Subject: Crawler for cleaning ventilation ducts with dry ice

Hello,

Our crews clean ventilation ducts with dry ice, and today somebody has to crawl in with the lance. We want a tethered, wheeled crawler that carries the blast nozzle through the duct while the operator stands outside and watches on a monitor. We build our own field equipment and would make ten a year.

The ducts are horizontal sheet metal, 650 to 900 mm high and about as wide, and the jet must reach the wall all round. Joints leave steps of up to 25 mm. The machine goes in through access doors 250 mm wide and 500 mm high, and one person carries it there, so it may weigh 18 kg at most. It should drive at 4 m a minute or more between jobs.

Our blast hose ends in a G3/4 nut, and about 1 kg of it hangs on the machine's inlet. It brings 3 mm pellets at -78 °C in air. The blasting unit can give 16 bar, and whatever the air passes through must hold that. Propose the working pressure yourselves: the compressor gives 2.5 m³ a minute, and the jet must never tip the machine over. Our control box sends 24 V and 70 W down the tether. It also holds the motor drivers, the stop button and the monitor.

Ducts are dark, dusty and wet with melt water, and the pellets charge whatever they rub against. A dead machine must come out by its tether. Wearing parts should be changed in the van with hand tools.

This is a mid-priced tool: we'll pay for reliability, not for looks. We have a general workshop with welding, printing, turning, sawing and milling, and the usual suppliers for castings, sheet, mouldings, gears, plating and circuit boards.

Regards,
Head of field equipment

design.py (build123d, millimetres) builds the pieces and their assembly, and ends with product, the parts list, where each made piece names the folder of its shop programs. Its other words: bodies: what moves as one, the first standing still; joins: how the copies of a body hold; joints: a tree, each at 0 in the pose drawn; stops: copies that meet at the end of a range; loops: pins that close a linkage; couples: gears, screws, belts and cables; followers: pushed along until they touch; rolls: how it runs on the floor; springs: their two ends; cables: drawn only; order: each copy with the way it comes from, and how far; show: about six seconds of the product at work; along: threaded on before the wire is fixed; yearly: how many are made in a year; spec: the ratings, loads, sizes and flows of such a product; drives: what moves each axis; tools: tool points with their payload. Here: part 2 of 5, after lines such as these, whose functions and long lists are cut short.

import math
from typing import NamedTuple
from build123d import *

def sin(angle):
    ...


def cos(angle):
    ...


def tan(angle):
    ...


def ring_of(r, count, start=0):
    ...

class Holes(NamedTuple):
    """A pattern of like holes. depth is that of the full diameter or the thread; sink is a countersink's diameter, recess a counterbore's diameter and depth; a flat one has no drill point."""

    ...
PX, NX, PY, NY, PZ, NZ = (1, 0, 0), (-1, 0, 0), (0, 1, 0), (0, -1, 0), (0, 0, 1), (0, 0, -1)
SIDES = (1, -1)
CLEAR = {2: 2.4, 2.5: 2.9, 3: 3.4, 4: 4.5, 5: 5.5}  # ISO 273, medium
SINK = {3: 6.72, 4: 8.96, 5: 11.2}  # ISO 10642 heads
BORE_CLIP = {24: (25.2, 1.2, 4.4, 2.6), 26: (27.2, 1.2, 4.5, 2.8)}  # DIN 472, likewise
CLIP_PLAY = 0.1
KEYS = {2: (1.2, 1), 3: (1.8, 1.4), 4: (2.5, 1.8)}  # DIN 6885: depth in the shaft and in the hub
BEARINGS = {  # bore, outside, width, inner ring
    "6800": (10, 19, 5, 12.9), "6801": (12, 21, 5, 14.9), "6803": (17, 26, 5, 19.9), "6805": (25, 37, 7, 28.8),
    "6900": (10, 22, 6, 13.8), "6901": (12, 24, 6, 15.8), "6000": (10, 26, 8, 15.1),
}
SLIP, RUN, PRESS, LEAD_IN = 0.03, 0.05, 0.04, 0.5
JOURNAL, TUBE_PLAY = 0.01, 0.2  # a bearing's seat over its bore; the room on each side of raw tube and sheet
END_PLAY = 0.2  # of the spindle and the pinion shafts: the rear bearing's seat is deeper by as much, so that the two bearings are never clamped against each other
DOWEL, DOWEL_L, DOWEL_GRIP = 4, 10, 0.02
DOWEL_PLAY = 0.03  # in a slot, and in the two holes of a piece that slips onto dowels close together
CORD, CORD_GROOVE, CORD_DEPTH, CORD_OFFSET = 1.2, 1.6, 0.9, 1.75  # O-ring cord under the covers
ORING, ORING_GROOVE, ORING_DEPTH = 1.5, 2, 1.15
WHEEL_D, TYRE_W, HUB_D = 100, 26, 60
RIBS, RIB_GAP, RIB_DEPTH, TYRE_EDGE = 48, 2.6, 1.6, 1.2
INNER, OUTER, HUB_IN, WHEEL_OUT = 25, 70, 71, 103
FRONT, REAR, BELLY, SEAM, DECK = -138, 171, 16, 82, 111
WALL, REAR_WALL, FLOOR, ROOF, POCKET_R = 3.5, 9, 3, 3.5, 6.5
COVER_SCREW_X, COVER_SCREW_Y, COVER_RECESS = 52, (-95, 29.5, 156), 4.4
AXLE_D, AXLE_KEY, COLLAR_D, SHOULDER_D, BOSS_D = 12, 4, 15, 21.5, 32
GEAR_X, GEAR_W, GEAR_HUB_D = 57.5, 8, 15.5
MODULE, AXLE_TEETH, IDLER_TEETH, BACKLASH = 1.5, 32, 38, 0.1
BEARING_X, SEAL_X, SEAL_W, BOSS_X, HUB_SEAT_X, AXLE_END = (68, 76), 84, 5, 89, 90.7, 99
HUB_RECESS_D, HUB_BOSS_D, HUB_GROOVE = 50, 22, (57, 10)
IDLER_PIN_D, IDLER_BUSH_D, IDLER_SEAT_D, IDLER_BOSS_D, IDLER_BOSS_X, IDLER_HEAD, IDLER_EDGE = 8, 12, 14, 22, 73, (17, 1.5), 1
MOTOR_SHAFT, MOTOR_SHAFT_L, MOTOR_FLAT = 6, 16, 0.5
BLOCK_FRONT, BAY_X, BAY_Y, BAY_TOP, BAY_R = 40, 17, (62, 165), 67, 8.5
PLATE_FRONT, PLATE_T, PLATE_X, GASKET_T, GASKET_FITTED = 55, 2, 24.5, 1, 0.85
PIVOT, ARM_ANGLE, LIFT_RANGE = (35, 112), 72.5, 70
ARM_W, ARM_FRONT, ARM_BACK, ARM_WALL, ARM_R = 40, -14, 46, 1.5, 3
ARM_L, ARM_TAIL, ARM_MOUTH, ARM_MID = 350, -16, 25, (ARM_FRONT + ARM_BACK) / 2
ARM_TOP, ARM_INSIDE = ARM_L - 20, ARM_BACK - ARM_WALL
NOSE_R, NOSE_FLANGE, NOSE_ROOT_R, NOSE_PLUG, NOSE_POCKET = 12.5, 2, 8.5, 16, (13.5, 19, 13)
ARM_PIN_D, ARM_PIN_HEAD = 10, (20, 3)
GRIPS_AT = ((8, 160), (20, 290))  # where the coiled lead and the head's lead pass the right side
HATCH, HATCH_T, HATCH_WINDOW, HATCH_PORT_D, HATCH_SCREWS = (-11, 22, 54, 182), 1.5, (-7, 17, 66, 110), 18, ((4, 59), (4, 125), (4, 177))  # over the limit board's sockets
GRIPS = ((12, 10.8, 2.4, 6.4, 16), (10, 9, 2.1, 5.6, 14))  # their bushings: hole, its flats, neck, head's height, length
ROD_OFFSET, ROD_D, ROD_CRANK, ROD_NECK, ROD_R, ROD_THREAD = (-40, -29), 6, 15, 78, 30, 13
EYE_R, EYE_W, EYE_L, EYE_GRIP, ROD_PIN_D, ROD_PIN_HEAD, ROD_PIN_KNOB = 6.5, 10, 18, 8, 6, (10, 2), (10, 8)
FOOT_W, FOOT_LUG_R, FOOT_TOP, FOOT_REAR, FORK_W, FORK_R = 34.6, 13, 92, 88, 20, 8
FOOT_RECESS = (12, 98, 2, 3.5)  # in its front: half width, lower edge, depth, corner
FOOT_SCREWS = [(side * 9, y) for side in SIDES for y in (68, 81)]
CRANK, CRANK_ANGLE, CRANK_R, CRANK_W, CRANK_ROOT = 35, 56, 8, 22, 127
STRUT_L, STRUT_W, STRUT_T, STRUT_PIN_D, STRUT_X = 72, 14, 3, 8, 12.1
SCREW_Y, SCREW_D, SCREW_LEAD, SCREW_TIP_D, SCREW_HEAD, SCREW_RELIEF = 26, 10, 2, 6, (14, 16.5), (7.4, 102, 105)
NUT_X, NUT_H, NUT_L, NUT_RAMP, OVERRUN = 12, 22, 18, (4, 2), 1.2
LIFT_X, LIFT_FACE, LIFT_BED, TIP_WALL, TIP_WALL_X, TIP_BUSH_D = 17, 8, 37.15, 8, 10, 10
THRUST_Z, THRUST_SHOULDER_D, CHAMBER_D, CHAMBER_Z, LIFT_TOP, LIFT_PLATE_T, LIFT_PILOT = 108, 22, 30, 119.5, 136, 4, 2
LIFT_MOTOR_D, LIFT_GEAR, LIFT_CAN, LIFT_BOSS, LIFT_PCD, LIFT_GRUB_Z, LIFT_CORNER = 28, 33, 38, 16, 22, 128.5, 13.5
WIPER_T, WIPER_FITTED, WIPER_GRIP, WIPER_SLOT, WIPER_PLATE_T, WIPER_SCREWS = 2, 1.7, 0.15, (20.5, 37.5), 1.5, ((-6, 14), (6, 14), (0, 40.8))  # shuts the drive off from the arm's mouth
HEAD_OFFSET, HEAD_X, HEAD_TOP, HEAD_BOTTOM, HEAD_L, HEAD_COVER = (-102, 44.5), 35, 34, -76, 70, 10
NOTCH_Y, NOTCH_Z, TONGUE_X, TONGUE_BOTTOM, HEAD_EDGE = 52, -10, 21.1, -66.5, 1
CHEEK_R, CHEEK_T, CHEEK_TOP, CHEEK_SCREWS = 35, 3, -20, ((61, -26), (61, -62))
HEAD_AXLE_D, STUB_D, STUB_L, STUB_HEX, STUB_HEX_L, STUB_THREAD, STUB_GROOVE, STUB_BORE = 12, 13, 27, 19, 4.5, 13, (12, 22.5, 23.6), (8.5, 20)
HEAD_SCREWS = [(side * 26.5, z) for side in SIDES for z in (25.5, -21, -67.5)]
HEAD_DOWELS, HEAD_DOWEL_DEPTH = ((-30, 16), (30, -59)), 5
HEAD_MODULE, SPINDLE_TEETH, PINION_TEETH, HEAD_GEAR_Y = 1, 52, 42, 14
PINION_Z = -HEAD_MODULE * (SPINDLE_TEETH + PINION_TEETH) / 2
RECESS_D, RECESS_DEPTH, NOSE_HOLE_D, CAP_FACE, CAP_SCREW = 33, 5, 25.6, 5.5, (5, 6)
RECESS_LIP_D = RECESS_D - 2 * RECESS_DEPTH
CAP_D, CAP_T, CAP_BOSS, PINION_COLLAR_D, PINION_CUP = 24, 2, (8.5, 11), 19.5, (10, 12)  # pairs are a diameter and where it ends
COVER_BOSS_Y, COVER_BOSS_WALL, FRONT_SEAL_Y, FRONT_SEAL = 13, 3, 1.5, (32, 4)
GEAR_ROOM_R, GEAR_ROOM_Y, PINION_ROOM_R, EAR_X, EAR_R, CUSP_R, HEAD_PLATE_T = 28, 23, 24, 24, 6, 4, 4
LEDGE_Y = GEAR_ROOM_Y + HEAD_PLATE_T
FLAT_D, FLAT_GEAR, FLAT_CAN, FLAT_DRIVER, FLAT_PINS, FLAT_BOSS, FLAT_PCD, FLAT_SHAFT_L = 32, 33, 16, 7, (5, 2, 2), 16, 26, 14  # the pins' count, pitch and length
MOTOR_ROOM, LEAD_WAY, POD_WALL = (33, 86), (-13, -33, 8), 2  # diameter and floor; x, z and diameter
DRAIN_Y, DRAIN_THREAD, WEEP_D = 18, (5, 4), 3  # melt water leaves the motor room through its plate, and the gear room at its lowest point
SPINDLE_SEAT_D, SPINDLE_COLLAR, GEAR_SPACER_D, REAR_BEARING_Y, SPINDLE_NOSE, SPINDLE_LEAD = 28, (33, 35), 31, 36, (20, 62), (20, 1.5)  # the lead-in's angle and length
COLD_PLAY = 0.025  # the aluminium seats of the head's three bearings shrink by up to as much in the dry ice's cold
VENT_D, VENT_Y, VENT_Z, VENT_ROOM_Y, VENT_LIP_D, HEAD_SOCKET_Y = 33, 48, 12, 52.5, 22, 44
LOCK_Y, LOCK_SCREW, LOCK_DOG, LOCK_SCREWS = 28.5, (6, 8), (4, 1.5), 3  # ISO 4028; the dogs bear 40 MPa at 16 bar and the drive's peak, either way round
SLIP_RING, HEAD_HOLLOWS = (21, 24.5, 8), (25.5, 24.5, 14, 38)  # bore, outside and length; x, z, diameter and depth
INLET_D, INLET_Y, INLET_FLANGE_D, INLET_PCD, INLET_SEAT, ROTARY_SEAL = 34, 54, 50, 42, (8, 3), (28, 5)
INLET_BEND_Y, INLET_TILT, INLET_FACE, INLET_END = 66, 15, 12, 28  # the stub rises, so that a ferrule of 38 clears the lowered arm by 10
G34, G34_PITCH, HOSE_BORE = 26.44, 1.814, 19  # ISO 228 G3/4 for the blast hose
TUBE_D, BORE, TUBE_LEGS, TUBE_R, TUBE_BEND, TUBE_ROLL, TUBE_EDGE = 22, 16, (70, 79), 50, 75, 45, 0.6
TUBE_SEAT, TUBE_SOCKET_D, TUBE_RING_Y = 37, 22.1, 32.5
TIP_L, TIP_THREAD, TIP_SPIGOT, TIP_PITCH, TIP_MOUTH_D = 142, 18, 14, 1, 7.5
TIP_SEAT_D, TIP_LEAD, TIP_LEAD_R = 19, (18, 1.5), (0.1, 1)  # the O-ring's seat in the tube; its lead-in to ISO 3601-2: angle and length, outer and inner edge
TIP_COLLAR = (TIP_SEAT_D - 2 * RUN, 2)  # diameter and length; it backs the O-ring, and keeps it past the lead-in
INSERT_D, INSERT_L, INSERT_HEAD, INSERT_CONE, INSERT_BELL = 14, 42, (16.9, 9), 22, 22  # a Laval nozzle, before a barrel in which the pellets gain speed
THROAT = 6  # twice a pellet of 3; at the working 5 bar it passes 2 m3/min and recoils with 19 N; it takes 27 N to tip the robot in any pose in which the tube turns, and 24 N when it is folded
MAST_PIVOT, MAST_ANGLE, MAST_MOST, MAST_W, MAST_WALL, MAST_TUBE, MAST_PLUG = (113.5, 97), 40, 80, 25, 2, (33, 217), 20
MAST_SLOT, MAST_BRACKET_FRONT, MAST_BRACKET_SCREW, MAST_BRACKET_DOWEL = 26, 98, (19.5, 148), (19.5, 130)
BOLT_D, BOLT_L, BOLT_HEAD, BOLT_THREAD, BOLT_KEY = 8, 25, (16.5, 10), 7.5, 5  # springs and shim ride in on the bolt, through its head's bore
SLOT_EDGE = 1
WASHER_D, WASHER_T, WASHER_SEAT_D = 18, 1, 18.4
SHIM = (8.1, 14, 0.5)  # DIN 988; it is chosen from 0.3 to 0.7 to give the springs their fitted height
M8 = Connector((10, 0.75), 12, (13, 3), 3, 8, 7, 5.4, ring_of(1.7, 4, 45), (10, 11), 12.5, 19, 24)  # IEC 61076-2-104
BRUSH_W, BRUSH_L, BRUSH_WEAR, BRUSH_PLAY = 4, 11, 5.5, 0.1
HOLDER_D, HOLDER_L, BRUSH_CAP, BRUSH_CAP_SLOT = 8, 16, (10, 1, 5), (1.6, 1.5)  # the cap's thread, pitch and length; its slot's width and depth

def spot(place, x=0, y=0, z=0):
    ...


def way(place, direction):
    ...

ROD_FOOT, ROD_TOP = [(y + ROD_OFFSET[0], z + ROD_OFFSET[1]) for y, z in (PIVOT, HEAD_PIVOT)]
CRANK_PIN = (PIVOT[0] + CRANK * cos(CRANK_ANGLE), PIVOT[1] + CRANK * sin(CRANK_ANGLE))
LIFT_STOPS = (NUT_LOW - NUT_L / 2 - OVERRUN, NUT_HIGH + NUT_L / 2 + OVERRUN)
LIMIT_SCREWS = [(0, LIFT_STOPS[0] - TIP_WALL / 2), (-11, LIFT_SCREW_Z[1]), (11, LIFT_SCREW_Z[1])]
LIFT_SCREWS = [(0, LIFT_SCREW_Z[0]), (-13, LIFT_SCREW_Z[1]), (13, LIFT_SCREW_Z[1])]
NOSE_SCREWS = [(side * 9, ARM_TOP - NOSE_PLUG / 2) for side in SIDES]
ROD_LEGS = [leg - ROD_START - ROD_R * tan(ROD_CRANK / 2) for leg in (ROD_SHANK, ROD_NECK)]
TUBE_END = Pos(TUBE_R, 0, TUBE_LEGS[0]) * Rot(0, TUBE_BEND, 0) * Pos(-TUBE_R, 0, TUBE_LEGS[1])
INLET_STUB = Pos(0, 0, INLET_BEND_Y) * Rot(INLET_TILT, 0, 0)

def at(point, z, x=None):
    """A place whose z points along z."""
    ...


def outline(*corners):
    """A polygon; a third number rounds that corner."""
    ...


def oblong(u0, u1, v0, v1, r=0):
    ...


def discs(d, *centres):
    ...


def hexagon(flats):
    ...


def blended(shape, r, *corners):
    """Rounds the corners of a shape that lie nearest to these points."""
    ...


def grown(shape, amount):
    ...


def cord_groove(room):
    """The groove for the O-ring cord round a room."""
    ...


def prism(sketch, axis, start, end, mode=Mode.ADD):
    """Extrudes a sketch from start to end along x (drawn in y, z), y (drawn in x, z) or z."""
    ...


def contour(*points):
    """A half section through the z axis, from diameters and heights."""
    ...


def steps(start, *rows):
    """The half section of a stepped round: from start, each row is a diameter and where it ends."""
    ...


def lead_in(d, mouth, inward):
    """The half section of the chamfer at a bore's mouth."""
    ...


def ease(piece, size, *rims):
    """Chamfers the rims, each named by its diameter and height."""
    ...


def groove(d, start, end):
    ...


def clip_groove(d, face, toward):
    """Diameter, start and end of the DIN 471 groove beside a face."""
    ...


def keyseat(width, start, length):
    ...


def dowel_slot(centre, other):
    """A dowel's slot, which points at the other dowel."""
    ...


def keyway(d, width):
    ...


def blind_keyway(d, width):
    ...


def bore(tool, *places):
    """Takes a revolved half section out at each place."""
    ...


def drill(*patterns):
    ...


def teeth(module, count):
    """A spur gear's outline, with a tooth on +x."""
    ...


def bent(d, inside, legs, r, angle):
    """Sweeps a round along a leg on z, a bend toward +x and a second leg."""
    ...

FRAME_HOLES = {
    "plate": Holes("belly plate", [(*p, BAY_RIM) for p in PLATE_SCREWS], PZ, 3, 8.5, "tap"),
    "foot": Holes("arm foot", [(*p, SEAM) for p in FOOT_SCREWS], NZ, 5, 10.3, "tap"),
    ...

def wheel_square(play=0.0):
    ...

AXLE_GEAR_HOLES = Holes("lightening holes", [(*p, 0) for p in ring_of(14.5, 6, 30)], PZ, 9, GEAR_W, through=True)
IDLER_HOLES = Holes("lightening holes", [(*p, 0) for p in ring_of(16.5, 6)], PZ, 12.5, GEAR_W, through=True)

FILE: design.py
def make_axle_gear():
    length = BEARING_X[0] - GEAR_X
    with BuildPart() as gear:
        prism(teeth(MODULE, AXLE_TEETH), "z", 0, GEAR_W)
        prism(discs(GEAR_HUB_D + 2), "z", GEAR_W, length)
        ease(gear, 1, (GEAR_HUB_D + 2, length))
        prism(discs(AXLE_D), "z", 0, length, Mode.SUBTRACT)
        ease(gear, 0.3, (AXLE_D, 0), (AXLE_D, length))
        prism(keyway(AXLE_D, AXLE_KEY), "z", 0, length, Mode.SUBTRACT)
        drill(AXLE_GEAR_HOLES)
    return gear.part


def make_idler():
    with BuildPart() as idler:
        prism(teeth(MODULE, IDLER_TEETH), "z", 0, GEAR_W)
        prism(discs(IDLER_BUSH_D), "z", 0, GEAR_W, Mode.SUBTRACT)
        ease(idler, LEAD_IN, (IDLER_BUSH_D, 0), (IDLER_BUSH_D, GEAR_W))
        drill(IDLER_HOLES)
    return idler.part


IDLER_CLIP = clip_groove(IDLER_PIN_D, GEAR_X, -1)


def make_idler_pin():
    start, shoulder, end = IDLER_CLIP[1] - IDLER_EDGE, GEAR_X + GEAR_W + 0.1, IDLER_BOSS_X + IDLER_HEAD[1]
    with BuildPart() as pin:
        revolve(steps(start, (IDLER_PIN_D - RUN, shoulder), (IDLER_SEAT_D + PRESS, IDLER_BOSS_X), (IDLER_HEAD[0], end)), Axis.Z)
        ease(pin, 0.3, (IDLER_PIN_D - RUN, start), (IDLER_SEAT_D + PRESS, shoulder), (IDLER_HEAD[0], end))
        groove(*IDLER_CLIP)
    return pin.part


TYRE_MID = WHEEL_OUT - TYRE_W / 2
HUB_KEYING = (HUB_GROOVE[0], TYRE_MID - HUB_GROOVE[1] / 2, TYRE_MID + HUB_GROOVE[1] / 2)
HUB_HOLE = Holes("wheel screw", [(0, 0, WHEEL_OUT)], NZ, CLEAR[5], WHEEL_OUT - AXLE_END, through=True, sink=SINK[5])


def hub_hollow():
    return discs(HUB_RECESS_D) - discs(HUB_BOSS_D)


def make_hub():
    with BuildPart() as hub:
        revolve(steps(HUB_IN, (HUB_D, WHEEL_OUT)), Axis.Z)
        groove(*HUB_KEYING)  # keys the tyre
        revolve(steps(HUB_IN, (HUB_RECESS_D, HUB_SEAT_X)), Axis.Z, mode=Mode.SUBTRACT)
        ease(hub, LEAD_IN, (HUB_D, HUB_IN))
        prism(hub_hollow() + wheel_square(), "z", HUB_SEAT_X, AXLE_END, Mode.SUBTRACT)
        drill(HUB_HOLE)
    return hub.part


def make_tyre():
    half, root, rib = TYRE_W / 2, HUB_GROOVE[0], HUB_GROOVE[1] / 2
    with BuildPart() as tyre:
        revolve(contour((HUB_D, -half), (WHEEL_D, -half), (WHEEL_D, half), (HUB_D, half), (HUB_D, rib), (root, rib), (root, -rib), (HUB_D, -rib)), Axis.Z)
        ease(tyre, TYRE_EDGE, (WHEEL_D, -half), (WHEEL_D, half))
        with BuildSketch(Plane.XY.offset(-half)):
            with PolarLocations(WHEEL_D / 2, RIBS, 180 / RIBS):
                Trapezoid(RIB_GAP + 1.5, 2 * RIB_DEPTH, 72, rotation=90)
        extrude(amount=TYRE_W, mode=Mode.SUBTRACT)
    return tyre.part


# ---- Arm foot, arm and guide rod
def foot_side():
    (ay, az), (ey, ez), (dy, dz) = PIVOT, CRANK_PIN, ROD_FOOT
    with BuildSketch() as flat:
        add(outline((dy, dz - FORK_R), (BLOCK_FRONT, dz - FORK_R), (BLOCK_FRONT, SEAM), (FOOT_REAR, SEAM), (FOOT_REAR, FOOT_TOP), (ey + CRANK_R, FOOT_TOP), (ey + CRANK_R, ez), (ey - CRANK_R, ez),
                    (ey - CRANK_R, az + FOOT_LUG_R), (ay - FOOT_LUG_R, az + FOOT_LUG_R, FOOT_LUG_R), (ay - FOOT_LUG_R, dz + FORK_R, 6.5), (dy, dz + FORK_R)))
        add(discs(2 * FORK_R, ROD_FOOT))
        add(discs(2 * CRANK_R, CRANK_PIN))
    return flat.sketch


def foot_reliefs():
    """Seen from above: beside the rod's fork, and between its prongs."""
    tip, root = ROD_FOOT[0] - 2 * FORK_R, ROD_FOOT[0] + 2 * FORK_R
    beside = [outline((side * FORK_W / 2, tip), (side * FOOT_W, tip), (side * FOOT_W, root + 4), (side * FORK_W / 2, root + 4, 4.5)) for side in SIDES]
    return [*beside, keyseat(EYE_W + 0.4, tip - EYE_W, root - tip + EYE_W)]


FOOT_FRONT = PIVOT[0] - FOOT_LUG_R


def foot_recess():
    half, bottom, _, r = FOOT_RECESS
    return oblong(-half, half, bottom, PIVOT[1] + FOOT_LUG_R, r)


FOOT_HOLES = {
    "arm": Holes("arm pivot bushes", [(FOOT_W / 2, *PIVOT)], NX, ARM_PIN_D + 2, FOOT_W, "ream", True),
    "crank": Holes("strut bushes", [(FOOT_W / 2, *CRANK_PIN)], NX, STRUT_PIN_D + 2, FOOT_W, "ream", True),
    "rod": Holes("rod pin", [(FOOT_W / 2, *ROD_FOOT)], NX, ROD_PIN_D, FOOT_W, "ream", True),
    "screws": Holes("foot screws", [(*p, FOOT_TOP) for p in FOOT_SCREWS], NZ, CLEAR[5], FOOT_TOP - SEAM, through=True, recess=(10, 3)),
}


def make_arm_foot():
    with BuildPart() as foot:
        prism(foot_side(), "x", -FOOT_W / 2, FOOT_W / 2)
        for relief in foot_reliefs():
            prism(relief, "z", ROD_FOOT[1] - FORK_R, PIVOT[1], Mode.SUBTRACT)
        for side in SIDES:
            prism(oblong(PIVOT[0], FOOT_REAR, CRANK_ROOT, CRANK_PIN[1] + CRANK), "x", side * CRANK_W / 2, side * FOOT_W, Mode.SUBTRACT)  # room for the struts
        prism(foot_recess(), "y", FOOT_FRONT - FOOT_RECESS[2], FOOT_FRONT + FOOT_RECESS[2], Mode.SUBTRACT)
        drill(*FOOT_HOLES.values())
    return foot.part


ARM_HOLES = [
    Holes("pivot", [(ARM_W / 2, 0, 0)], NX, ARM_PIN_D, ARM_W, "ream", True),
    Holes("lift frame and nose", [(x, ARM_BACK, z) for x, z in LIFT_SCREWS + NOSE_SCREWS], NY, CLEAR[4], ARM_WALL, through=True),
    Holes("hatch screws", [(-ARM_W / 2, *p) for p in HATCH_SCREWS], PX, 3, ARM_WALL, "tap", True),
]


def grip_holes():
    """Round holes with two flats, for the strain relief bushings."""
    holes = []
    for (y, z), (d, flats, *_) in zip(GRIPS_AT, GRIPS):
        hole = discs(d, (y, z)) & oblong(y - d, y + d, z - flats / 2, z + flats / 2)
        holes.append(blended(hole, 2.5, *[(y + u * d / 4, z + v * flats / 2) for u in SIDES for v in SIDES]))
    return holes


def hatch_openings():
    """The window at the sockets, and the port that the coiled lead's plug is dropped through."""
    return [oblong(*HATCH_WINDOW, 5), discs(HATCH_PORT_D, GRIPS_AT[0])]


def hatch_outline():
    return oblong(*HATCH, 4) - discs(CLEAR[3], *HATCH_SCREWS)


def hatch_face():
    return hatch_outline() - grip_holes()[0]


def hatch_gasket_face():
    return hatch_outline() - hatch_openings()


def make_hatch():  # it stays on the coiled lead
    with BuildPart() as hatch:
        prism(hatch_face(), "z", 0, HATCH_T)
    return hatch.part


def make_hatch_gasket():
    with BuildPart() as gasket:
        prism(hatch_gasket_face(), "z", 0, GASKET_T)
    return gasket.part


def make_arm():
    with BuildPart() as arm:
        with BuildSketch(Plane.XY.offset(ARM_TAIL)):
            with Locations((0, ARM_MID)):
                RectangleRounded(ARM_W, ARM_BACK - ARM_FRONT, ARM_R)
                RectangleRounded(ARM_W - 2 * ARM_WALL, ARM_BACK - ARM_FRONT - 2 * ARM_WALL, ARM_R - ARM_WALL, mode=Mode.SUBTRACT)
        extrude(amount=ARM_TOP - ARM_TAIL)
        prism(oblong(ARM_FRONT, ARM_FRONT + ARM_R, ARM_TAIL, ARM_MOUTH), "x", -ARM_W, ARM_W, Mode.SUBTRACT)  # the mouth that straddles the foot
        for hole in (*hatch_openings(), grip_holes()[1]):
            prism(hole, "x", -ARM_W / 2, ARM_WALL - ARM_W / 2, Mode.SUBTRACT)
        drill(*ARM_HOLES)
    return arm.part


def nose_side():
    """A slim lug on a flange, round which the head's motor pod swings."""
    flange = ARM_TOP + NOSE_FLANGE
    lug = [(ARM_MID + NOSE_R, flange, NOSE_ROOT_R), (ARM_MID + NOSE_R, ARM_L), (ARM_MID - NOSE_R, ARM_L), (ARM_MID - NOSE_R, flange, NOSE_ROOT_R)]
    return outline((ARM_FRONT, flange), (ARM_FRONT, ARM_TOP), (ARM_BACK, ARM_TOP), (ARM_BACK, flange), *lug) + discs(2 * NOSE_R, (ARM_MID, ARM_L))


def nose_plug():
    """It lies against the wall that it is screwed to."""
    half = ARM_W / 2 - ARM_WALL - TUBE_PLAY
    return oblong(-half, half, ARM_FRONT + ARM_WALL + 2 * TUBE_PLAY, ARM_INSIDE, 2)


def nose_pocket():
    return oblong(-NOSE_POCKET[0], NOSE_POCKET[0], ARM_MID - NOSE_POCKET[1], ARM_MID + NOSE_POCKET[1], POCKET_R)


NOSE_WALL = ARM_INSIDE - ARM_MID - NOSE_POCKET[1]
NOSE_HOLES = {
    "axle": Holes("head axle bushes", [(ARM_W / 2, ARM_MID, ARM_L)], NX, HEAD_AXLE_D + 2, ARM_W, "ream", True, HEAD_AXLE_D + 2 + 2 * LEAD_IN),
    "back": Holes("back screws", [(x, ARM_INSIDE, z) for x, z in NOSE_SCREWS], NY, 4, NOSE_WALL + 3, "tap", True),
}


def make_arm_nose():
    end = ARM_TOP - NOSE_PLUG
    with BuildPart() as nose:
        prism(nose_side(), "x", -ARM_W / 2, ARM_W / 2)
        prism(nose_plug(), "z", end, ARM_TOP)
        prism(nose_pocket(), "z", end, end + NOSE_POCKET[2], Mode.SUBTRACT)
        drill(*NOSE_HOLES.values())
    return nose.part


PINS = {  # diameter, half the width that it spans, and head
    "arm": (ARM_PIN_D, ARM_W / 2 + TUBE_PLAY, ARM_PIN_HEAD),
    "foot": (ROD_PIN_D, FORK_W / 2, ROD_PIN_HEAD),
    "head": (ROD_PIN_D, TONGUE_X + CHEEK_T + TUBE_PLAY, ROD_PIN_KNOB),
}
PIN_END = 1.9
ARM_PIN_HOLE = Holes("extractor thread", [(0, 0, PINS["arm"][1] + ARM_PIN_HEAD[1])], NZ, 6, 8, "tap", sink=10)


def make_pin(d, half, head, *holes):
    clip = clip_groove(d, -half, -1)
    with BuildPart() as pin:
        revolve(steps(clip[1] - PIN_END, (d - SLIP, half), (head[0], half + head[1])), Axis.Z)
        ease(pin, LEAD_IN, (d - SLIP, clip[1] - PIN_END), (head[0], half + head[1]))
        groove(*clip)
        drill(*holes)
    return pin.part


def make_arm_pin():
    return make_pin(*PINS["arm"], ARM_PIN_HOLE)


def make_rod_foot_pin():
    return make_pin(*PINS["foot"])


def make_rod_head_pin():
    return make_pin(*PINS["head"])


SPACER_D, SPACER_L = 9, TONGUE_X - EYE_W / 2 - 0.2


def make_rod_spacer():
    with BuildPart() as spacer:
        revolve(contour((ROD_PIN_D + 0.1, 0), (SPACER_D, 0), (SPACER_D, SPACER_L), (ROD_PIN_D + 0.1, SPACER_L)), Axis.Z)
        ease(spacer, 0.3, (SPACER_D, 0), (SPACER_D, SPACER_L))
    return spacer.part


def make_guide_rod():
    with BuildPart() as rod:
        bent(ROD_D, 0, ROD_LEGS, ROD_R, ROD_CRANK)
    return rod.part


def eye_side():
    with BuildSketch() as flat:
        Circle(EYE_R)
        Rectangle(EYE_W, EYE_L, align=(Align.CENTER, Align.MIN))
        fillet(flat.vertices().filter_by(lambda v: 1 < v.Y < EYE_R), 3.5)
    return flat.sketch


EYE_HOLES = {"pin": Holes("pin", [(0, -EYE_W / 2, 0)], PY, ROD_PIN_D, EYE_W, "ream", True, ROD_PIN_D + 0.6), "rod": Holes("rod", [(0, 0, EYE_L)], NZ, ROD_D, EYE_GRIP + 2, "tap")}


def make_rod_eye():
    with BuildPart() as eye:
        prism(eye_side(), "y", -EYE_W / 2, EYE_W / 2)
        drill(*EYE_HOLES.values())
    return eye.part


# ---- Lift drive
THRUST_TOP = THRUST_Z + BEARINGS["6000"][2]
LIFT_FOOT = LIFT_STOPS[0] - TIP_WALL
LIFT_CORNERS = [(x * LIFT_CORNER, y * LIFT_CORNER) for x in SIDES for y in SIDES]
LIFT_HOLES = {
    "plate": Holes("motor plate", [(x, SCREW_Y + y, LIFT_TOP) for x, y in LIFT_CORNERS], NZ, 3, 7.5, "tap"),
    "bush": Holes("tip bush", [(0, SCREW_Y, LIFT_STOPS[0])], NZ, TIP_BUSH_D, TIP_WALL, "ream", True),
    "board": Holes("limit board", [(x, LIFT_FACE, z) for x, z in LIMIT_SCREWS], PY, 3, 5.5, "tap"),
    "access": Holes("key for the set screw", [(0, LIFT_FACE, LIFT_GRUB_Z)], PY, 5, SCREW_Y - LIFT_FACE - 10, through=True),
    "wiper": Holes("wiper", [(*p, LIFT_FOOT) for p in WIPER_SCREWS[:2]], PZ, 3, TIP_WALL, "tap", True),
    "wiper, bed": Holes("wiper, bed", [(*p, LIFT_FOOT) for p in WIPER_SCREWS[2:]], PZ, 3, 6, "tap"),
    "bed": Holes("arm screw, bed", [(x, ARM_INSIDE, z) for x, z in LIFT_SCREWS[:1]], NY, 4, ARM_INSIDE - LIFT_BED, "tap", True),
    "block": Holes("arm screws, block", [(x, ARM_INSIDE, z) for x, z in LIFT_SCREWS[1:]], NY, 4, 7.8, "tap"),
}


def lift_frame_outline():
    """The bed is narrow, so that the struts pass beside it."""
    half = [(TIP_WALL_X, LIFT_FOOT, 0), (TIP_WALL_X, LIFT_STOPS[1], POCKET_R), (LIFT_X, LIFT_STOPS[1], 0), (LIFT_X, LIFT_TOP, 0)]
    return outline(*half, *[(-x, z, r) for x, z, r in reversed(half)])


def make_lift_frame():
    seat, clip = BEARINGS["6000"][1], BORE_CLIP[26]
    with BuildPart() as frame:
        prism(lift_frame_outline(), "y", LIFT_BED, ARM_INSIDE)
        prism(oblong(-LIFT_X, LIFT_X, LIFT_STOPS[1], LIFT_TOP), "y", LIFT_FACE, LIFT_BED)
        prism(oblong(-TIP_WALL_X, TIP_WALL_X, LIFT_FOOT, LIFT_STOPS[0]), "y", LIFT_FACE, LIFT_BED)
        bore(steps(LIFT_STOPS[1], (THRUST_SHOULDER_D, THRUST_Z), (seat, THRUST_TOP), (clip[0], THRUST_TOP + clip[1] + CLIP_PLAY), (seat, CHAMBER_Z), (CHAMBER_D, LIFT_TOP)), Pos(0, SCREW_Y))  # bearing 6000 and DIN 472 ring
        drill(*LIFT_HOLES.values())
    return frame.part

def bulkhead(margin, slot_margin):
    """The tube's inside, with a slot for each strut."""
    half, (front, back) = ARM_W / 2 - ARM_WALL + margin, WIPER_SLOT
    slots = [oblong(*sorted((side * (STRUT_X - slot_margin), side * (STRUT_X + STRUT_T + slot_margin))), front - 2 * slot_margin, back + 2 * slot_margin) for side in SIDES]
    return oblong(-half, half, ARM_FRONT + ARM_WALL - margin, ARM_INSIDE + margin, ARM_R - ARM_WALL + margin) - slots - discs(CLEAR[3], *WIPER_SCREWS)


def wiper_face():
    return bulkhead(WIPER_GRIP, 0)


def wiper_plate_face():
    return bulkhead(-2 * TUBE_PLAY, 0.7)


def make_wiper():
    with BuildPart() as wiper:
        prism(wiper_face(), "z", 0, WIPER_T)
    return wiper.part


def make_wiper_plate():
    with BuildPart() as plate:
        prism(wiper_plate_face(), "z", 0, WIPER_PLATE_T)
    return plate.part


LIFT_PLATE_HOLES = [
    Holes("motor boss", [(0, 0, -LIFT_PILOT)], PZ, LIFT_BOSS, LIFT_PILOT + LIFT_PLATE_T, "ream", True),
    Holes("motor screws", [(*p, -LIFT_PILOT) for p in ring_of(LIFT_PCD / 2, 4, 45)], PZ, CLEAR[3], LIFT_PILOT + LIFT_PLATE_T, through=True),
    Holes("frame screws", [(*p, 0) for p in LIFT_CORNERS], PZ, CLEAR[3], LIFT_PLATE_T, through=True),
]


def lift_plate_outline():
    return oblong(-LIFT_X, LIFT_X, -LIFT_X, LIFT_X, 3)


def make_lift_motor_plate():
    with BuildPart() as plate:
        prism(lift_plate_outline(), "z", 0, LIFT_PLATE_T)
        prism(discs(CHAMBER_D - RUN), "z", -LIFT_PILOT, 0)
        drill(*LIFT_PLATE_HOLES)
    return plate.part


SCREW_END, SCREW_START, SCREW_CLIP = THRUST_TOP + SCREW_HEAD[1], LIFT_STOPS[0] + 0.6, clip_groove(SCREW_D, THRUST_Z, -1)
SCREW_HOLES = [
    Holes("motor shaft", [(0, 0, SCREW_END)], NZ, MOTOR_SHAFT, 10.5, "ream"),
    Holes("set screw", [(SCREW_HEAD[0] / 2, 0, LIFT_GRUB_Z)], NX, 4, SCREW_HEAD[0] / 2 - 2, "tap", True),
]


def make_lift_screw():  # Tr10 x 2, drawn at its major diameter
    with BuildPart() as screw:
        revolve(steps(LIFT_FOOT + 0.5, (SCREW_TIP_D - RUN, SCREW_START), (SCREW_D, SCREW_CLIP[1]), (SCREW_D + JOURNAL, THRUST_TOP), (SCREW_HEAD[0], SCREW_END)), Axis.Z)
        ease(screw, 1.2, (SCREW_D, SCREW_START))
        ease(screw, LEAD_IN, (SCREW_TIP_D - RUN, LIFT_FOOT + 0.5), (SCREW_HEAD[0], SCREW_END))
        groove(*SCREW_RELIEF)
        groove(*SCREW_CLIP)
        drill(*SCREW_HOLES)
    return screw.part


STRUT_CLIPS = [clip_groove(STRUT_PIN_D, side * (STRUT_X + STRUT_T), side) for side in SIDES]
STRUT_PIN_END = STRUT_CLIPS[0][2] + 1


def nut_side():
    y, z = NUT_H / 2, NUT_L / 2
    return outline((y, -z), (y, z), (NUT_RAMP[1] - y, z), (-y, z - NUT_RAMP[0]), (-y, NUT_RAMP[0] - z), (NUT_RAMP[1] - y, -z))  # the ramps press the limit switches


def make_lift_nut():  # Tr10 x 2, cut on the lathe like the screw and packed with lithium grease
    with BuildPart() as nut:
        prism(nut_side(), "x", -NUT_X, NUT_X)
        prism(discs(STRUT_PIN_D - RUN), "x", -STRUT_PIN_END, STRUT_PIN_END)
        for d, start, end in STRUT_CLIPS:
            prism(discs(STRUT_PIN_D + 1) - discs(d), "x", start, end, Mode.SUBTRACT)
        prism(discs(SCREW_D), "z", -NUT_L / 2, NUT_L / 2, Mode.SUBTRACT)
    return nut.part


STRUT_HOLES = Holes("pins", [(0, 0, STRUT_T), (STRUT_L, 0, STRUT_T)], NZ, STRUT_PIN_D, STRUT_T, "ream", True)


def strut_outline():
    with BuildSketch() as flat:
        SlotCenterPoint((STRUT_L / 2, 0), (STRUT_L, 0), STRUT_W)
    return flat.sketch


def make_strut():
    with BuildPart() as strut:
        prism(strut_outline(), "z", 0, STRUT_T)
        drill(STRUT_HOLES)
    return strut.part


def make_strut_pin():
    with BuildPart() as pin:
        revolve(steps(-STRUT_PIN_END, (STRUT_PIN_D - SLIP, STRUT_PIN_END)), Axis.Z)
        ease(pin, 0.3, (STRUT_PIN_D - SLIP, -STRUT_PIN_END), (STRUT_PIN_D - SLIP, STRUT_PIN_END))
        for clip in STRUT_CLIPS:
            groove(*clip)
    return pin.part


# ---- Head; round pieces lie along z, which counts back from the cover's face
CHEEK_AT = (-HEAD_OFFSET[0], -HEAD_OFFSET[1])
CHEEK_PIN = (CHEEK_AT[0] + ROD_OFFSET[0], CHEEK_AT[1] + ROD_OFFSET[1])
CHEEK_HOLES = [
    Holes("head axle", [(*CHEEK_AT, CHEEK_T)], NZ, 8, CHEEK_T, "ream", True),
    Holes("rod pin", [(*CHEEK_PIN, CHEEK_T)], NZ, ROD_PIN_D, CHEEK_T, "ream", True),
    Holes("head screws", [(*p, CHEEK_T) for p in CHEEK_SCREWS], NZ, CLEAR[4], CHEEK_T, through=True),
]


def cheek_outline():
    bottom = CHEEK_PIN[1] - EYE_R
    with BuildSketch() as flat:
        add(discs(2 * CHEEK_R, CHEEK_AT))
        add(outline((NOTCH_Y, CHEEK_TOP), (NOTCH_Y, bottom, EYE_R), (CHEEK_PIN[0] + EYE_R, bottom, EYE_R), (CHEEK_AT[0], CHEEK_AT[1]), (CHEEK_AT[0], CHEEK_TOP)))  # butts on the head
    return flat.sketch


def make_cheek():
    with BuildPart() as cheek:
        prism(cheek_outline(), "z", 0, CHEEK_T)
        drill(*CHEEK_HOLES)
    return cheek.part


HEAD_AXLE_HOLES = [Holes("stub", [(0, 0, side * TONGUE_X)], (0, 0, -side), 8, 12, "tap") for side in SIDES]


def make_head_axle():
    with BuildPart() as axle:
        revolve(steps(-TONGUE_X, (HEAD_AXLE_D - SLIP, TONGUE_X)), Axis.Z)
        ease(axle, LEAD_IN, *[(HEAD_AXLE_D - SLIP, side * TONGUE_X) for side in SIDES])
        drill(*HEAD_AXLE_HOLES)
    return axle.part


STUB_RELIEF = (6.2, -CHEEK_T - 2, -CHEEK_T + 0.5)
STUB_HOLE = Holes("bore", [(0, 0, STUB_L)], NZ, *STUB_BORE, sink=STUB_BORE[0] + 2 * LEAD_IN)


def make_stub():
    with BuildPart() as stub:
        revolve(steps(-STUB_THREAD, (8, STUB_RELIEF[2]), (8 - SLIP, 0), (STUB_D, STUB_L)), Axis.Z)
        ease(stub, 0.8, (8, -STUB_THREAD), (STUB_D, STUB_L))
        groove(*STUB_RELIEF)
        groove(*STUB_GROOVE)
        prism(hexagon(STUB_HEX), "z", 0, STUB_HEX_L)
        drill(STUB_HOLE)
    return stub.part


def head_outline():
    return oblong(-HEAD_X, HEAD_X, HEAD_BOTTOM, HEAD_TOP, HEAD_EDGE)


def tongue_outline():
    """The head's rear section, notched for the cheeks."""
    half = [(HEAD_X, HEAD_TOP, HEAD_EDGE), (HEAD_X, NOTCH_Z, 0), (TONGUE_X, NOTCH_Z, POCKET_R), (TONGUE_X, TONGUE_BOTTOM, 0)]
    return outline(*half, *[(-x, z, r) for x, z, r in reversed(half)])


EARS = [(side * EAR_X, PINION_Z) for side in SIDES]
NOZZLE_AXIS, PINION_AXIS = at((0, 0, 0), PY), at((0, 0, PINION_Z), PY)


def pinion_room():
    ears = discs(2 * PINION_ROOM_R, (0, PINION_Z)) + discs(2 * EAR_R, *EARS)
    return blended(ears, CUSP_R, *[(x, z + side * EAR_R) for x, z in EARS for side in SIDES])


def gear_room():
    return blended(pinion_room() + discs(2 * GEAR_ROOM_R), CUSP_R, *[(side * GEAR_ROOM_R / 4, PINION_Z / 2) for side in SIDES])


def pod_outline():
    """The motor's rear end and its leads lie in a pod between the cheeks."""
    pod = discs(MOTOR_ROOM[0] + 2 * POD_WALL, (0, PINION_Z)) + discs(LEAD_WAY[2] + 2 * POD_WALL, LEAD_WAY[:2])
    return blended(pod, POCKET_R, (LEAD_WAY[0] + LEAD_WAY[2] / 2, LEAD_WAY[1] + LEAD_WAY[2] / 2), (LEAD_WAY[0] - LEAD_WAY[2] / 2, LEAD_WAY[1] - LEAD_WAY[2] / 2))


REAR_SEAT_END, POD_END = REAR_BEARING_Y + BEARINGS["6805"][2] + END_PLAY, MOTOR_ROOM[1] + POD_WALL
COLD_SEAT_D, PINION_SEAT_D = [BEARINGS[size][1] + COLD_PLAY for size in ("6805", "6803")]
INLET_SCREWS = ring_of(INLET_PCD / 2, 3, 30)
HEAD_HOLES = {
    "cover": Holes("cover screws", [(x, HEAD_COVER, z) for x, z in HEAD_SCREWS], PY, 4, 12, "tap"),
    "dowels": Holes("dowels", [(x, HEAD_COVER, z) for x, z in HEAD_DOWELS], PY, DOWEL - DOWEL_GRIP, 6, "ream"),
    "plate": Holes("motor plate", [(x, LEDGE_Y, z) for x, z in EARS], PY, 3, 7.5, "tap"),
    "leads": Holes("motor leads", [(LEAD_WAY[0], LEDGE_Y, LEAD_WAY[1])], PY, LEAD_WAY[2], MOTOR_ROOM[1] - LEDGE_Y - POD_WALL),
    "inlet": Holes("inlet screws", [(x, HEAD_L, z) for x, z in INLET_SCREWS], NY, 4, 8.5, "tap"),
    "hollows": Holes("lightening holes", [(side * HEAD_HOLLOWS[0], HEAD_L, HEAD_HOLLOWS[1]) for side in SIDES], NY, *HEAD_HOLLOWS[2:]),
    "vent": Holes("vent", [(-HEAD_X, VENT_Y, VENT_Z)], PX, 2.5, HEAD_X - VENT_D / 4, through=True),
    "valve": Holes("vent valve", [(-HEAD_X, VENT_Y, VENT_Z)], PX, 5, 5.5, "tap"),
    "brush": Holes("brush holder", [(-HEAD_X, VENT_Y, 0)], PX, HOLDER_D, HEAD_X - VENT_D / 2 + 1, "ream", True),
    "brush cap": Holes("brush cap", [(-HEAD_X, VENT_Y, 0)], PX, BRUSH_CAP[0], BRUSH_CAP[2], "tap", fine=BRUSH_CAP[1]),
    "drain": Holes("drain", [(0, DRAIN_Y, HEAD_BOTTOM)], PZ, DRAIN_THREAD[0], PINION_Z - PINION_ROOM_R - HEAD_BOTTOM + 0.5, "tap", True),
    "lock": Holes("port to the tube's screws", [(-HEAD_X, LOCK_Y, 0)], PX, 8, HEAD_X - COLD_SEAT_D / 2 + 0.5, "tap", True),
    "socket": Holes("motor socket", [(-HEAD_X, HEAD_SOCKET_Y, LEAD_WAY[1])], PX, M8.panel[0], HEAD_X + LEAD_WAY[0] - LEAD_WAY[2] / 2, "tap", fine=M8.panel[1]),
    **{side: Holes("cheek screws", [(side * TONGUE_X, y, z) for y, z in CHEEK_SCREWS], (-side, 0, 0), 4, 8.5, "tap") for side in SIDES},
}


def make_head_body():
    with BuildPart() as body:
        prism(head_outline(), "y", HEAD_COVER, NOTCH_Y)
        prism(tongue_outline(), "y", NOTCH_Y, HEAD_L)
        prism(pod_outline(), "y", HEAD_L, POD_END)
        prism(gear_room(), "y", HEAD_COVER, GEAR_ROOM_Y, Mode.SUBTRACT)
        prism(pinion_room(), "y", GEAR_ROOM_Y, LEDGE_Y, Mode.SUBTRACT)
        prism(cord_groove(gear_room()), "y", HEAD_COVER, HEAD_COVER + CORD_DEPTH, Mode.SUBTRACT)
        bore(steps(GEAR_ROOM_Y, (COLD_SEAT_D, REAR_SEAT_END), (VENT_D, VENT_ROOM_Y), (VENT_LIP_D, INLET_Y), (INLET_D, HEAD_L)), NOZZLE_AXIS)  # bearing 6805
        bore(lead_in(COLD_SEAT_D, GEAR_ROOM_Y, 1), NOZZLE_AXIS)
        bore(lead_in(INLET_D, HEAD_L, -1), NOZZLE_AXIS)
        bore(steps(LEDGE_Y, MOTOR_ROOM), PINION_AXIS)
        drill(*HEAD_HOLES.values())
    return body.part


FRONT_BEARING_Y, PINION_BEARING_Y = [COVER_BOSS_Y - BEARINGS[size][2] for size in ("6805", "6803")]
HEAD_COVER_HOLES = {
    "screws": Holes("cover screws", [(x, 0, z) for x, z in HEAD_SCREWS], PY, CLEAR[4], HEAD_COVER, through=True, recess=(8, COVER_RECESS)),
    "dowels": Holes("upper dowel", HEAD_HOLES["dowels"].at[:1], NY, DOWEL, HEAD_DOWEL_DEPTH, "ream"),
}


def cover_bosses():
    return discs(BEARINGS["6805"][1] + 2 * COVER_BOSS_WALL) + discs(BEARINGS["6803"][1] + 2 * COVER_BOSS_WALL, (0, PINION_Z))


def head_cover_slot():
    return dowel_slot(*reversed(HEAD_DOWELS))


def make_head_cover():
    with BuildPart() as cover:
        prism(head_outline(), "y", 0, HEAD_COVER)
        prism(cover_bosses(), "y", HEAD_COVER, COVER_BOSS_Y)
        bore(steps(0, (NOSE_HOLE_D, FRONT_SEAL_Y), (FRONT_SEAL[0], FRONT_BEARING_Y), (COLD_SEAT_D, COVER_BOSS_Y)), NOZZLE_AXIS)  # seal 25 x 32 x 4 and bearing 6805
        bore(steps(0, (RECESS_LIP_D, CAP_FACE), (CAP_D, PINION_BEARING_Y), (PINION_SEAT_D, COVER_BOSS_Y)), PINION_AXIS)  # cap and bearing 6803
        bore(contour((0, 0), (RECESS_D, 0), (RECESS_LIP_D, RECESS_DEPTH), (0, RECESS_DEPTH)), PINION_AXIS)
        bore(lead_in(FRONT_SEAL[0], FRONT_BEARING_Y, -1), NOZZLE_AXIS)
        bore(lead_in(COLD_SEAT_D, COVER_BOSS_Y, -1), NOZZLE_AXIS)
        bore(lead_in(PINION_SEAT_D, COVER_BOSS_Y, -1), PINION_AXIS)
        prism(head_cover_slot(), "y", HEAD_COVER - HEAD_DOWEL_DEPTH, HEAD_COVER, Mode.SUBTRACT)
        drill(*HEAD_COVER_HOLES.values())
    return cover.part


CAP_HOLE = Holes("leak test port", [(0, 0, CAP_BOSS[1])], NZ, CAP_SCREW[0], CAP_BOSS[1] - CAP_FACE, "tap", True)


def make_bearing_cap():  # it shuts the pinion's bearing off from the blast
    with BuildPart() as cap:
        revolve(steps(CAP_FACE, (CAP_D + PRESS, CAP_FACE + CAP_T), CAP_BOSS), Axis.Z)
        ease(cap, 0.2, (CAP_D + PRESS, CAP_FACE), CAP_BOSS)
        drill(CAP_HOLE)
    return cap.part


HEAD_PLATE_HOLES = {
    "boss": Holes("motor boss", [(0, GEAR_ROOM_Y, PINION_Z)], PY, FLAT_BOSS, HEAD_PLATE_T, "ream", True),
    "motor": Holes("motor screws", [(x, GEAR_ROOM_Y, PINION_Z + z) for x, z in ring_of(FLAT_PCD / 2, 4, 45)], PY, CLEAR[3], HEAD_PLATE_T, through=True, sink=SINK[3]),
    "ears": Holes("ear screws", [(x, GEAR_ROOM_Y, z) for x, z in EARS], PY, CLEAR[3], HEAD_PLATE_T, through=True, sink=SINK[3]),
    "weep": Holes("weep hole", [(0, GEAR_ROOM_Y, PINION_Z - MOTOR_ROOM[0] / 2)], PY, WEEP_D, HEAD_PLATE_T, through=True),
}


def head_plate_outline():
    return grown(pinion_room(), -RUN)


def make_nozzle_motor_plate():
    with BuildPart() as plate:
        prism(head_plate_outline(), "y", GEAR_ROOM_Y, LEDGE_Y)
        drill(*HEAD_PLATE_HOLES.values())
    return plate.part


HEAD_GEAR_END = HEAD_GEAR_Y + GEAR_W
SPINDLE_KEY, PINION_KEY, SHORT_KEY_L = 3, 2, 6
SPINDLE_KEY_Y, PINION_KEY_Y, SLIP_RING_Y = HEAD_GEAR_Y + 1, HEAD_GEAR_END - SHORT_KEY_L + 0.2, VENT_Y - SLIP_RING[2] / 2
TUBE_RING_GROOVE = (TUBE_D + 2 * ORING_DEPTH, TUBE_RING_Y, TUBE_RING_Y + ORING_GROOVE)
SPINDLE_GROUND = {  # diameter, start and end
    "front seal": (BEARINGS["6805"][0] - RUN, 0, FRONT_SEAL_Y + FRONT_SEAL[1]),
    "front bearing": (BEARINGS["6805"][0] + JOURNAL, FRONT_SEAL_Y + FRONT_SEAL[1], HEAD_GEAR_Y + 0.1),
    "gear": (SPINDLE_SEAT_D - SLIP, HEAD_GEAR_Y + 0.1, HEAD_GEAR_END),
    "rear bearing": (BEARINGS["6805"][0] + JOURNAL, REAR_BEARING_Y, SLIP_RING_Y),
    "slip ring": (SLIP_RING[0] + PRESS, SLIP_RING_Y, SLIP_RING_Y + SLIP_RING[2]),
    "rotary seal": (SPINDLE_NOSE[0], SLIP_RING_Y + SLIP_RING[2], SPINDLE_NOSE[1]),
}
LOCK_HOLES = [  # the bore round the collar keeps the screws from backing out, except at the port
    Holes("tube screw", [(x * SPINDLE_COLLAR[0] / 2, y * SPINDLE_COLLAR[0] / 2, LOCK_Y)], (-x, -y, 0), LOCK_SCREW[0], (SPINDLE_COLLAR[0] - TUBE_D) / 2 + 0.5, "tap", True)
    for x, y in ring_of(1, LOCK_SCREWS, TUBE_ROLL)
]


def make_spindle(stock=0.0):  # its steel shrinks as the bearings' rings do; the seals run on hard, ground lands
    """stock is left on the diameters that are ground."""
    land, front, gear, rear, ring, nose = [(d + stock, end) for d, _, end in SPINDLE_GROUND.values()]
    angle, length = SPINDLE_LEAD
    with BuildPart() as spindle:
        revolve(steps(0, land, front, gear, SPINDLE_COLLAR, (SPINDLE_SEAT_D, REAR_BEARING_Y), rear, ring, nose), Axis.Z)
        for d, end, inward in ((land[0] - stock, 0, 1), (*SPINDLE_NOSE, -1)):
            rise = 2 * length * tan(angle)
            revolve(contour((d - rise, end), (d + rise, end), (d + rise, end + 2 * inward * length)), Axis.Z, mode=Mode.SUBTRACT)
        ease(spindle, 0.3 + stock / 2, (gear[0], front[1]), rear, ring)
        revolve(steps(0, (TUBE_SOCKET_D, TUBE_RING_Y), TUBE_RING_GROOVE[::2], (TUBE_SOCKET_D, TUBE_SEAT), (BORE, SPINDLE_NOSE[1])), Axis.Z, mode=Mode.SUBTRACT)
        prism(keyseat(SPINDLE_KEY, SPINDLE_KEY_Y, SHORT_KEY_L), "x", SPINDLE_SEAT_D / 2 - KEYS[SPINDLE_KEY][0], SPINDLE_SEAT_D, Mode.SUBTRACT)
        drill(*LOCK_HOLES)
    return spindle.part


def make_slip_ring():
    return make_ring(*SLIP_RING)


def make_spindle_gear():
    with BuildPart() as gear:
        prism(teeth(HEAD_MODULE, SPINDLE_TEETH), "z", 0, GEAR_W)
        prism(discs(SPINDLE_SEAT_D), "z", 0, GEAR_W, Mode.SUBTRACT)
        ease(gear, LEAD_IN, (SPINDLE_SEAT_D, 0), (SPINDLE_SEAT_D, GEAR_W))
        prism(keyway(SPINDLE_SEAT_D, SPINDLE_KEY), "z", 0, GEAR_W, Mode.SUBTRACT)
    return gear.part


GEAR_SPACER_BORE = BEARINGS["6805"][0] + 0.1


def make_gear_spacer():
    with BuildPart() as spacer:
        revolve(contour((GEAR_SPACER_BORE, COVER_BOSS_Y), (GEAR_SPACER_D, COVER_BOSS_Y), (GEAR_SPACER_D, HEAD_GEAR_Y), (GEAR_SPACER_BORE, HEAD_GEAR_Y)), Axis.Z)
    return spacer.part


PINION_HOLE = Holes("motor shaft", [(0, 0, HEAD_GEAR_END)], NZ, MOTOR_SHAFT, HEAD_GEAR_END - PINION_CUP[1], "ream", True)
PINION_HOLLOWS = Holes("lightening holes", [(*p, HEAD_GEAR_END) for p in ring_of(13.5, 8, 22.5)], NZ, 7, GEAR_W, through=True)


def make_pinion():
    stub = BEARINGS["6803"][0] + JOURNAL
    with BuildPart() as pinion:
        revolve(steps(PINION_BEARING_Y, (stub, COVER_BOSS_Y), (PINION_COLLAR_D, HEAD_GEAR_Y)), Axis.Z)
        ease(pinion, LEAD_IN, (stub, PINION_BEARING_Y))
        revolve(steps(PINION_BEARING_Y, PINION_CUP), Axis.Z, mode=Mode.SUBTRACT)
        prism(teeth(HEAD_MODULE, PINION_TEETH), "z", HEAD_GEAR_Y, HEAD_GEAR_END)
        drill(PINION_HOLE, PINION_HOLLOWS)
        prism(blind_keyway(MOTOR_SHAFT, PINION_KEY), "z", PINION_KEY_Y - 0.1, HEAD_GEAR_END, Mode.SUBTRACT)
    return pinion.part


INLET_RELIEF, INLET_SEAT_Y, INLET_TAPER = (23.5, INLET_FACE, INLET_FACE + 3), HEAD_L + INLET_SEAT[1], 4
INLET_HOLES = Holes("flange screws", [(x, -z, INLET_SEAT_Y) for x, z in INLET_SCREWS], NZ, CLEAR[4], INLET_SEAT[1], through=True)
INLET_BORES = [Holes("bore", [(0, 0, INLET_Y)], PZ, BORE, INLET_BEND_Y - INLET_Y + 2), Holes("stub's bore", [spot(INLET_STUB, z=INLET_END)], way(INLET_STUB, NZ), BORE, INLET_END + 2)]


def inlet_seats():
    """Notches that sink the screws' heads below the hose's nut."""
    with BuildSketch() as flat:
        for x, y, _ in INLET_HOLES.at:
            SlotCenterPoint((1.25 * x, 1.25 * y), (x, y), INLET_SEAT[0])
    return flat.sketch


def make_hose_inlet():
    seal_end, nose_end, far = INLET_Y + ROTARY_SEAL[1], SPINDLE_NOSE[1] + 0.5, INLET_BEND_Y + INLET_END
    stub = [(INLET_RELIEF[0], INLET_FACE), (INLET_RELIEF[0], INLET_RELIEF[2]), (G34, INLET_RELIEF[2]), (G34, INLET_END - 1.4), (G34 - 2.8, INLET_END)]
    with BuildPart() as inlet:
        revolve(steps(INLET_Y + 0.1, (INLET_D - RUN, HEAD_L), (INLET_FLANGE_D, far)), Axis.Z)
        ease(inlet, LEAD_IN, (INLET_D - RUN, INLET_Y + 0.1))
        bore(steps(INLET_FACE, (2 * INLET_FLANGE_D, 2 * INLET_END)), INLET_STUB)
        prism(inlet_seats(), "z", INLET_SEAT_Y, far, Mode.SUBTRACT)
        revolve(INLET_STUB * contour((0, INLET_FACE), *stub, (0, INLET_END)), Axis(spot(INLET_STUB), way(INLET_STUB, PZ)))
        revolve(steps(INLET_Y, (ROTARY_SEAL[0], seal_end), (SPINDLE_NOSE[0] + 0.4, nose_end)), Axis.Z, mode=Mode.SUBTRACT)
        ease(inlet, LEAD_IN, (ROTARY_SEAL[0], INLET_Y + 0.1))
        drill(*INLET_BORES, INLET_HOLES)
        bore(contour((0, INLET_TAPER), (BORE, INLET_TAPER), (HOSE_BORE, INLET_END), (0, INLET_END)), INLET_STUB)
    return inlet.part


TIP_RELIEF = (TIP_THREAD - 1.4, -TIP_COLLAR[1] - ORING_GROOVE, -TIP_COLLAR[1])  # it holds the tip's O-ring
TIP_SOCKET = Holes("tip", [spot(TUBE_END)], way(TUBE_END, NZ), TIP_THREAD, TIP_SPIGOT + INSERT_HEAD[1] + 0.2 - 2 * TIP_PITCH, "tap", fine=TIP_PITCH, flat=True)  # its core hole traps the insert's head
LOCK_SEATS = [  # half through the wall
    Holes("dog's seat", [(x * TUBE_D / 2, y * TUBE_D / 2, TUBE_SEAT - LOCK_Y)], (-x, -y, 0), LOCK_DOG[0] + 0.1, LOCK_DOG[1], flat=True) for x, y in ring_of(1, LOCK_SCREWS)
]


def tip_ring_seat():
    """The half section of the O-ring's seat in the tube's end, with its lead-in."""
    (angle, length), (outer, inner), floor = TIP_LEAD, TIP_LEAD_R, TIP_RELIEF[1]
    mouth = TIP_SEAT_D + 2 * length * tan(angle)
    return contour((0, length), (TUBE_D, length), (TUBE_D, 0), (mouth, 0, outer), (TIP_SEAT_D, -length, inner), (TIP_SEAT_D, floor), (0, floor))


def make_blast_tube():
    with BuildPart() as tube:
        bent(TUBE_D, BORE, TUBE_LEGS, TUBE_R, TUBE_BEND)
        chamfer([end.outer_wire().edge() for end in tube.faces().filter_by(GeomType.PLANE)], TUBE_EDGE)
        drill(*LOCK_SEATS, TIP_SOCKET)
        bore(tip_ring_seat(), TUBE_END)
    return tube.part


INSERT_END = INSERT_L - TIP_SPIGOT


def make_tip():  # it is screwed on by hand
    with BuildPart() as tip:
        revolve(steps(-TIP_SPIGOT, (TIP_THREAD, -TIP_COLLAR[1]), (TIP_COLLAR[0], 0), (TUBE_D, TIP_L)), Axis.Z)
        ease(tip, 0.7, (TIP_THREAD, -TIP_SPIGOT), (TUBE_D, TIP_L))
        groove(*TIP_RELIEF)
        revolve(steps(-TIP_SPIGOT, (INSERT_D, INSERT_END), (TIP_MOUTH_D, TIP_L)), Axis.Z, mode=Mode.SUBTRACT)
    return tip.part


def make_nozzle_insert():  # it slips into the tip and is drawn out by its head
    (head, height), body, end = INSERT_HEAD, INSERT_D - RUN, INSERT_L - 0.1
    with BuildPart() as insert:
        revolve(contour((BORE, -height), (head, -height), (head, 0), (body, 0), (body, end), (TIP_MOUTH_D, end), (THROAT, INSERT_L - INSERT_BELL), (THROAT, INSERT_CONE - height)), Axis.Z)
        ease(insert, LEAD_IN, (body, end))
    return insert.part


def brush_square(width, r=0):
    return oblong(-width / 2, width / 2, -width / 2, width / 2, r)


def make_brush_holder():
    with BuildPart() as holder:
        revolve(steps(0, (HOLDER_D + PRESS, HOLDER_L)), Axis.Z)
        ease(holder, LEAD_IN, (HOLDER_D + PRESS, HOLDER_L))
        prism(brush_square(BRUSH_W + BRUSH_PLAY), "z", 0, HOLDER_L, Mode.SUBTRACT)
    return holder.part


def brush_cap_slot():
    return oblong(-BRUSH_CAP[0], BRUSH_CAP[0], -BRUSH_CAP_SLOT[0] / 2, BRUSH_CAP_SLOT[0] / 2)


def make_brush_cap():  # it clamps the brush's terminal on the holder
    d, pitch, length = BRUSH_CAP
    with BuildPart() as cap:
        revolve(steps(0, (d, length)), Axis.Z)
        ease(cap, 0.6 * pitch, (d, 0))
        prism(brush_cap_slot(), "z", length - BRUSH_CAP_SLOT[1], length, Mode.SUBTRACT)
    return cap.part


# ---- Mast
MAST_X, SLOT_X, SLOT_FLOOR = MAST_W / 2, MAST_SLOT / 2, MAST_PIVOT[1] - MAST_W / 2 - SLIP
BOLT_SEAT_X = BOLT_L - SLOT_X


def pivot_holes(outside, y, z):
    """The near cheek bears the bolt's head, the far one has its thread."""
    return [Holes("bolt head", [(outside, y, z)], NX, BOLT_HEAD[0], outside - SLOT_X, "ream", True), Holes("bolt thread", [(-SLOT_X, y, z)], NX, 6, outside - SLOT_X, "tap", True)]


def spring_stack(spring):
    """The fitted height of a shim and the disc springs under it."""
    thickness, _, fitted, count = spring
    return SHIM[2] + fitted + (count - 1) * thickness


def washer_seats(spring):
    """How deep the friction washers lie in the near and the far face."""
    return {1: MAST_X - BOLT_SEAT_X + spring_stack(spring) + WASHER_T, -1: MAST_X - SLOT_X + WASHER_T}


def slot_edges(mouth, inward):
    """The section of the lead-in at the mouth of a fork."""
    return outline((-SLOT_X - SLOT_EDGE, mouth), (SLOT_X + SLOT_EDGE, mouth), (SLOT_X, mouth + inward * SLOT_EDGE), (-SLOT_X, mouth + inward * SLOT_EDGE))


def friction_pivot(y, z, spring):
    drill(Holes("pivot", [(MAST_X, y, z)], NX, BOLT_D, MAST_W, "ream", True))
    for side, depth in washer_seats(spring).items():
        prism(discs(WASHER_SEAT_D, (y, z)), "x", side * MAST_X, side * (MAST_X - depth), Mode.SUBTRACT)


MAST_BRACKET_X = INNER - 0.1
MAST_BRACKET_HOLES = {
    "screws": Holes("screws", [(*p[:2], DECK) for p in FRAME_HOLES["mast"].at], NZ, CLEAR[4], DECK - SEAM, through=True, recess=(8, COVER_RECESS)),
    "dowels": Holes("dowels", FRAME_HOLES["dowels"].at, PZ, DOWEL + DOWEL_PLAY, 5, "ream"),
}

def make_mast_bracket():
    with BuildPart() as bracket:
        prism(oblong(-MAST_BRACKET_X, MAST_BRACKET_X, MAST_BRACKET_FRONT, REAR), "z", SEAM, DECK)
        prism(oblong(-SLOT_X, SLOT_X, MAST_BRACKET_FRONT, REAR), "z", SLOT_FLOOR, DECK, Mode.SUBTRACT)  # its floor stops the mast both ways
        prism(slot_edges(DECK, -1), "y", MAST_BRACKET_FRONT, REAR, Mode.SUBTRACT)
        drill(*MAST_BRACKET_HOLES.values(), *pivot_holes(MAST_BRACKET_X, *MAST_PIVOT))
    return bracket.part


MAST_INSIDE = MAST_X - MAST_WALL
MAST_SCREW_Z = (MAST_TUBE[0] + MAST_PLUG / 2, MAST_TUBE[1] - MAST_PLUG / 2)
PLUG_HOLES = [Holes("tube screw", [(0, MAST_INSIDE, z)], NY, 3, 7.5, "tap") for z in MAST_SCREW_Z]


def mast_plug():
    """It lies against the wall that it is screwed to."""
    return oblong(TUBE_PLAY - MAST_INSIDE, MAST_INSIDE - TUBE_PLAY, 2 * TUBE_PLAY - MAST_INSIDE, MAST_INSIDE, 1)


def mast_foot_side():
    heel = lambda y: (y * cos(MAST_MOST) - MAST_X) / sin(MAST_MOST)
    return outline((MAST_X, MAST_TUBE[0]), (MAST_X, heel(MAST_X), MAST_X), (-MAST_X, heel(-MAST_X)), (-MAST_X, MAST_TUBE[0]))
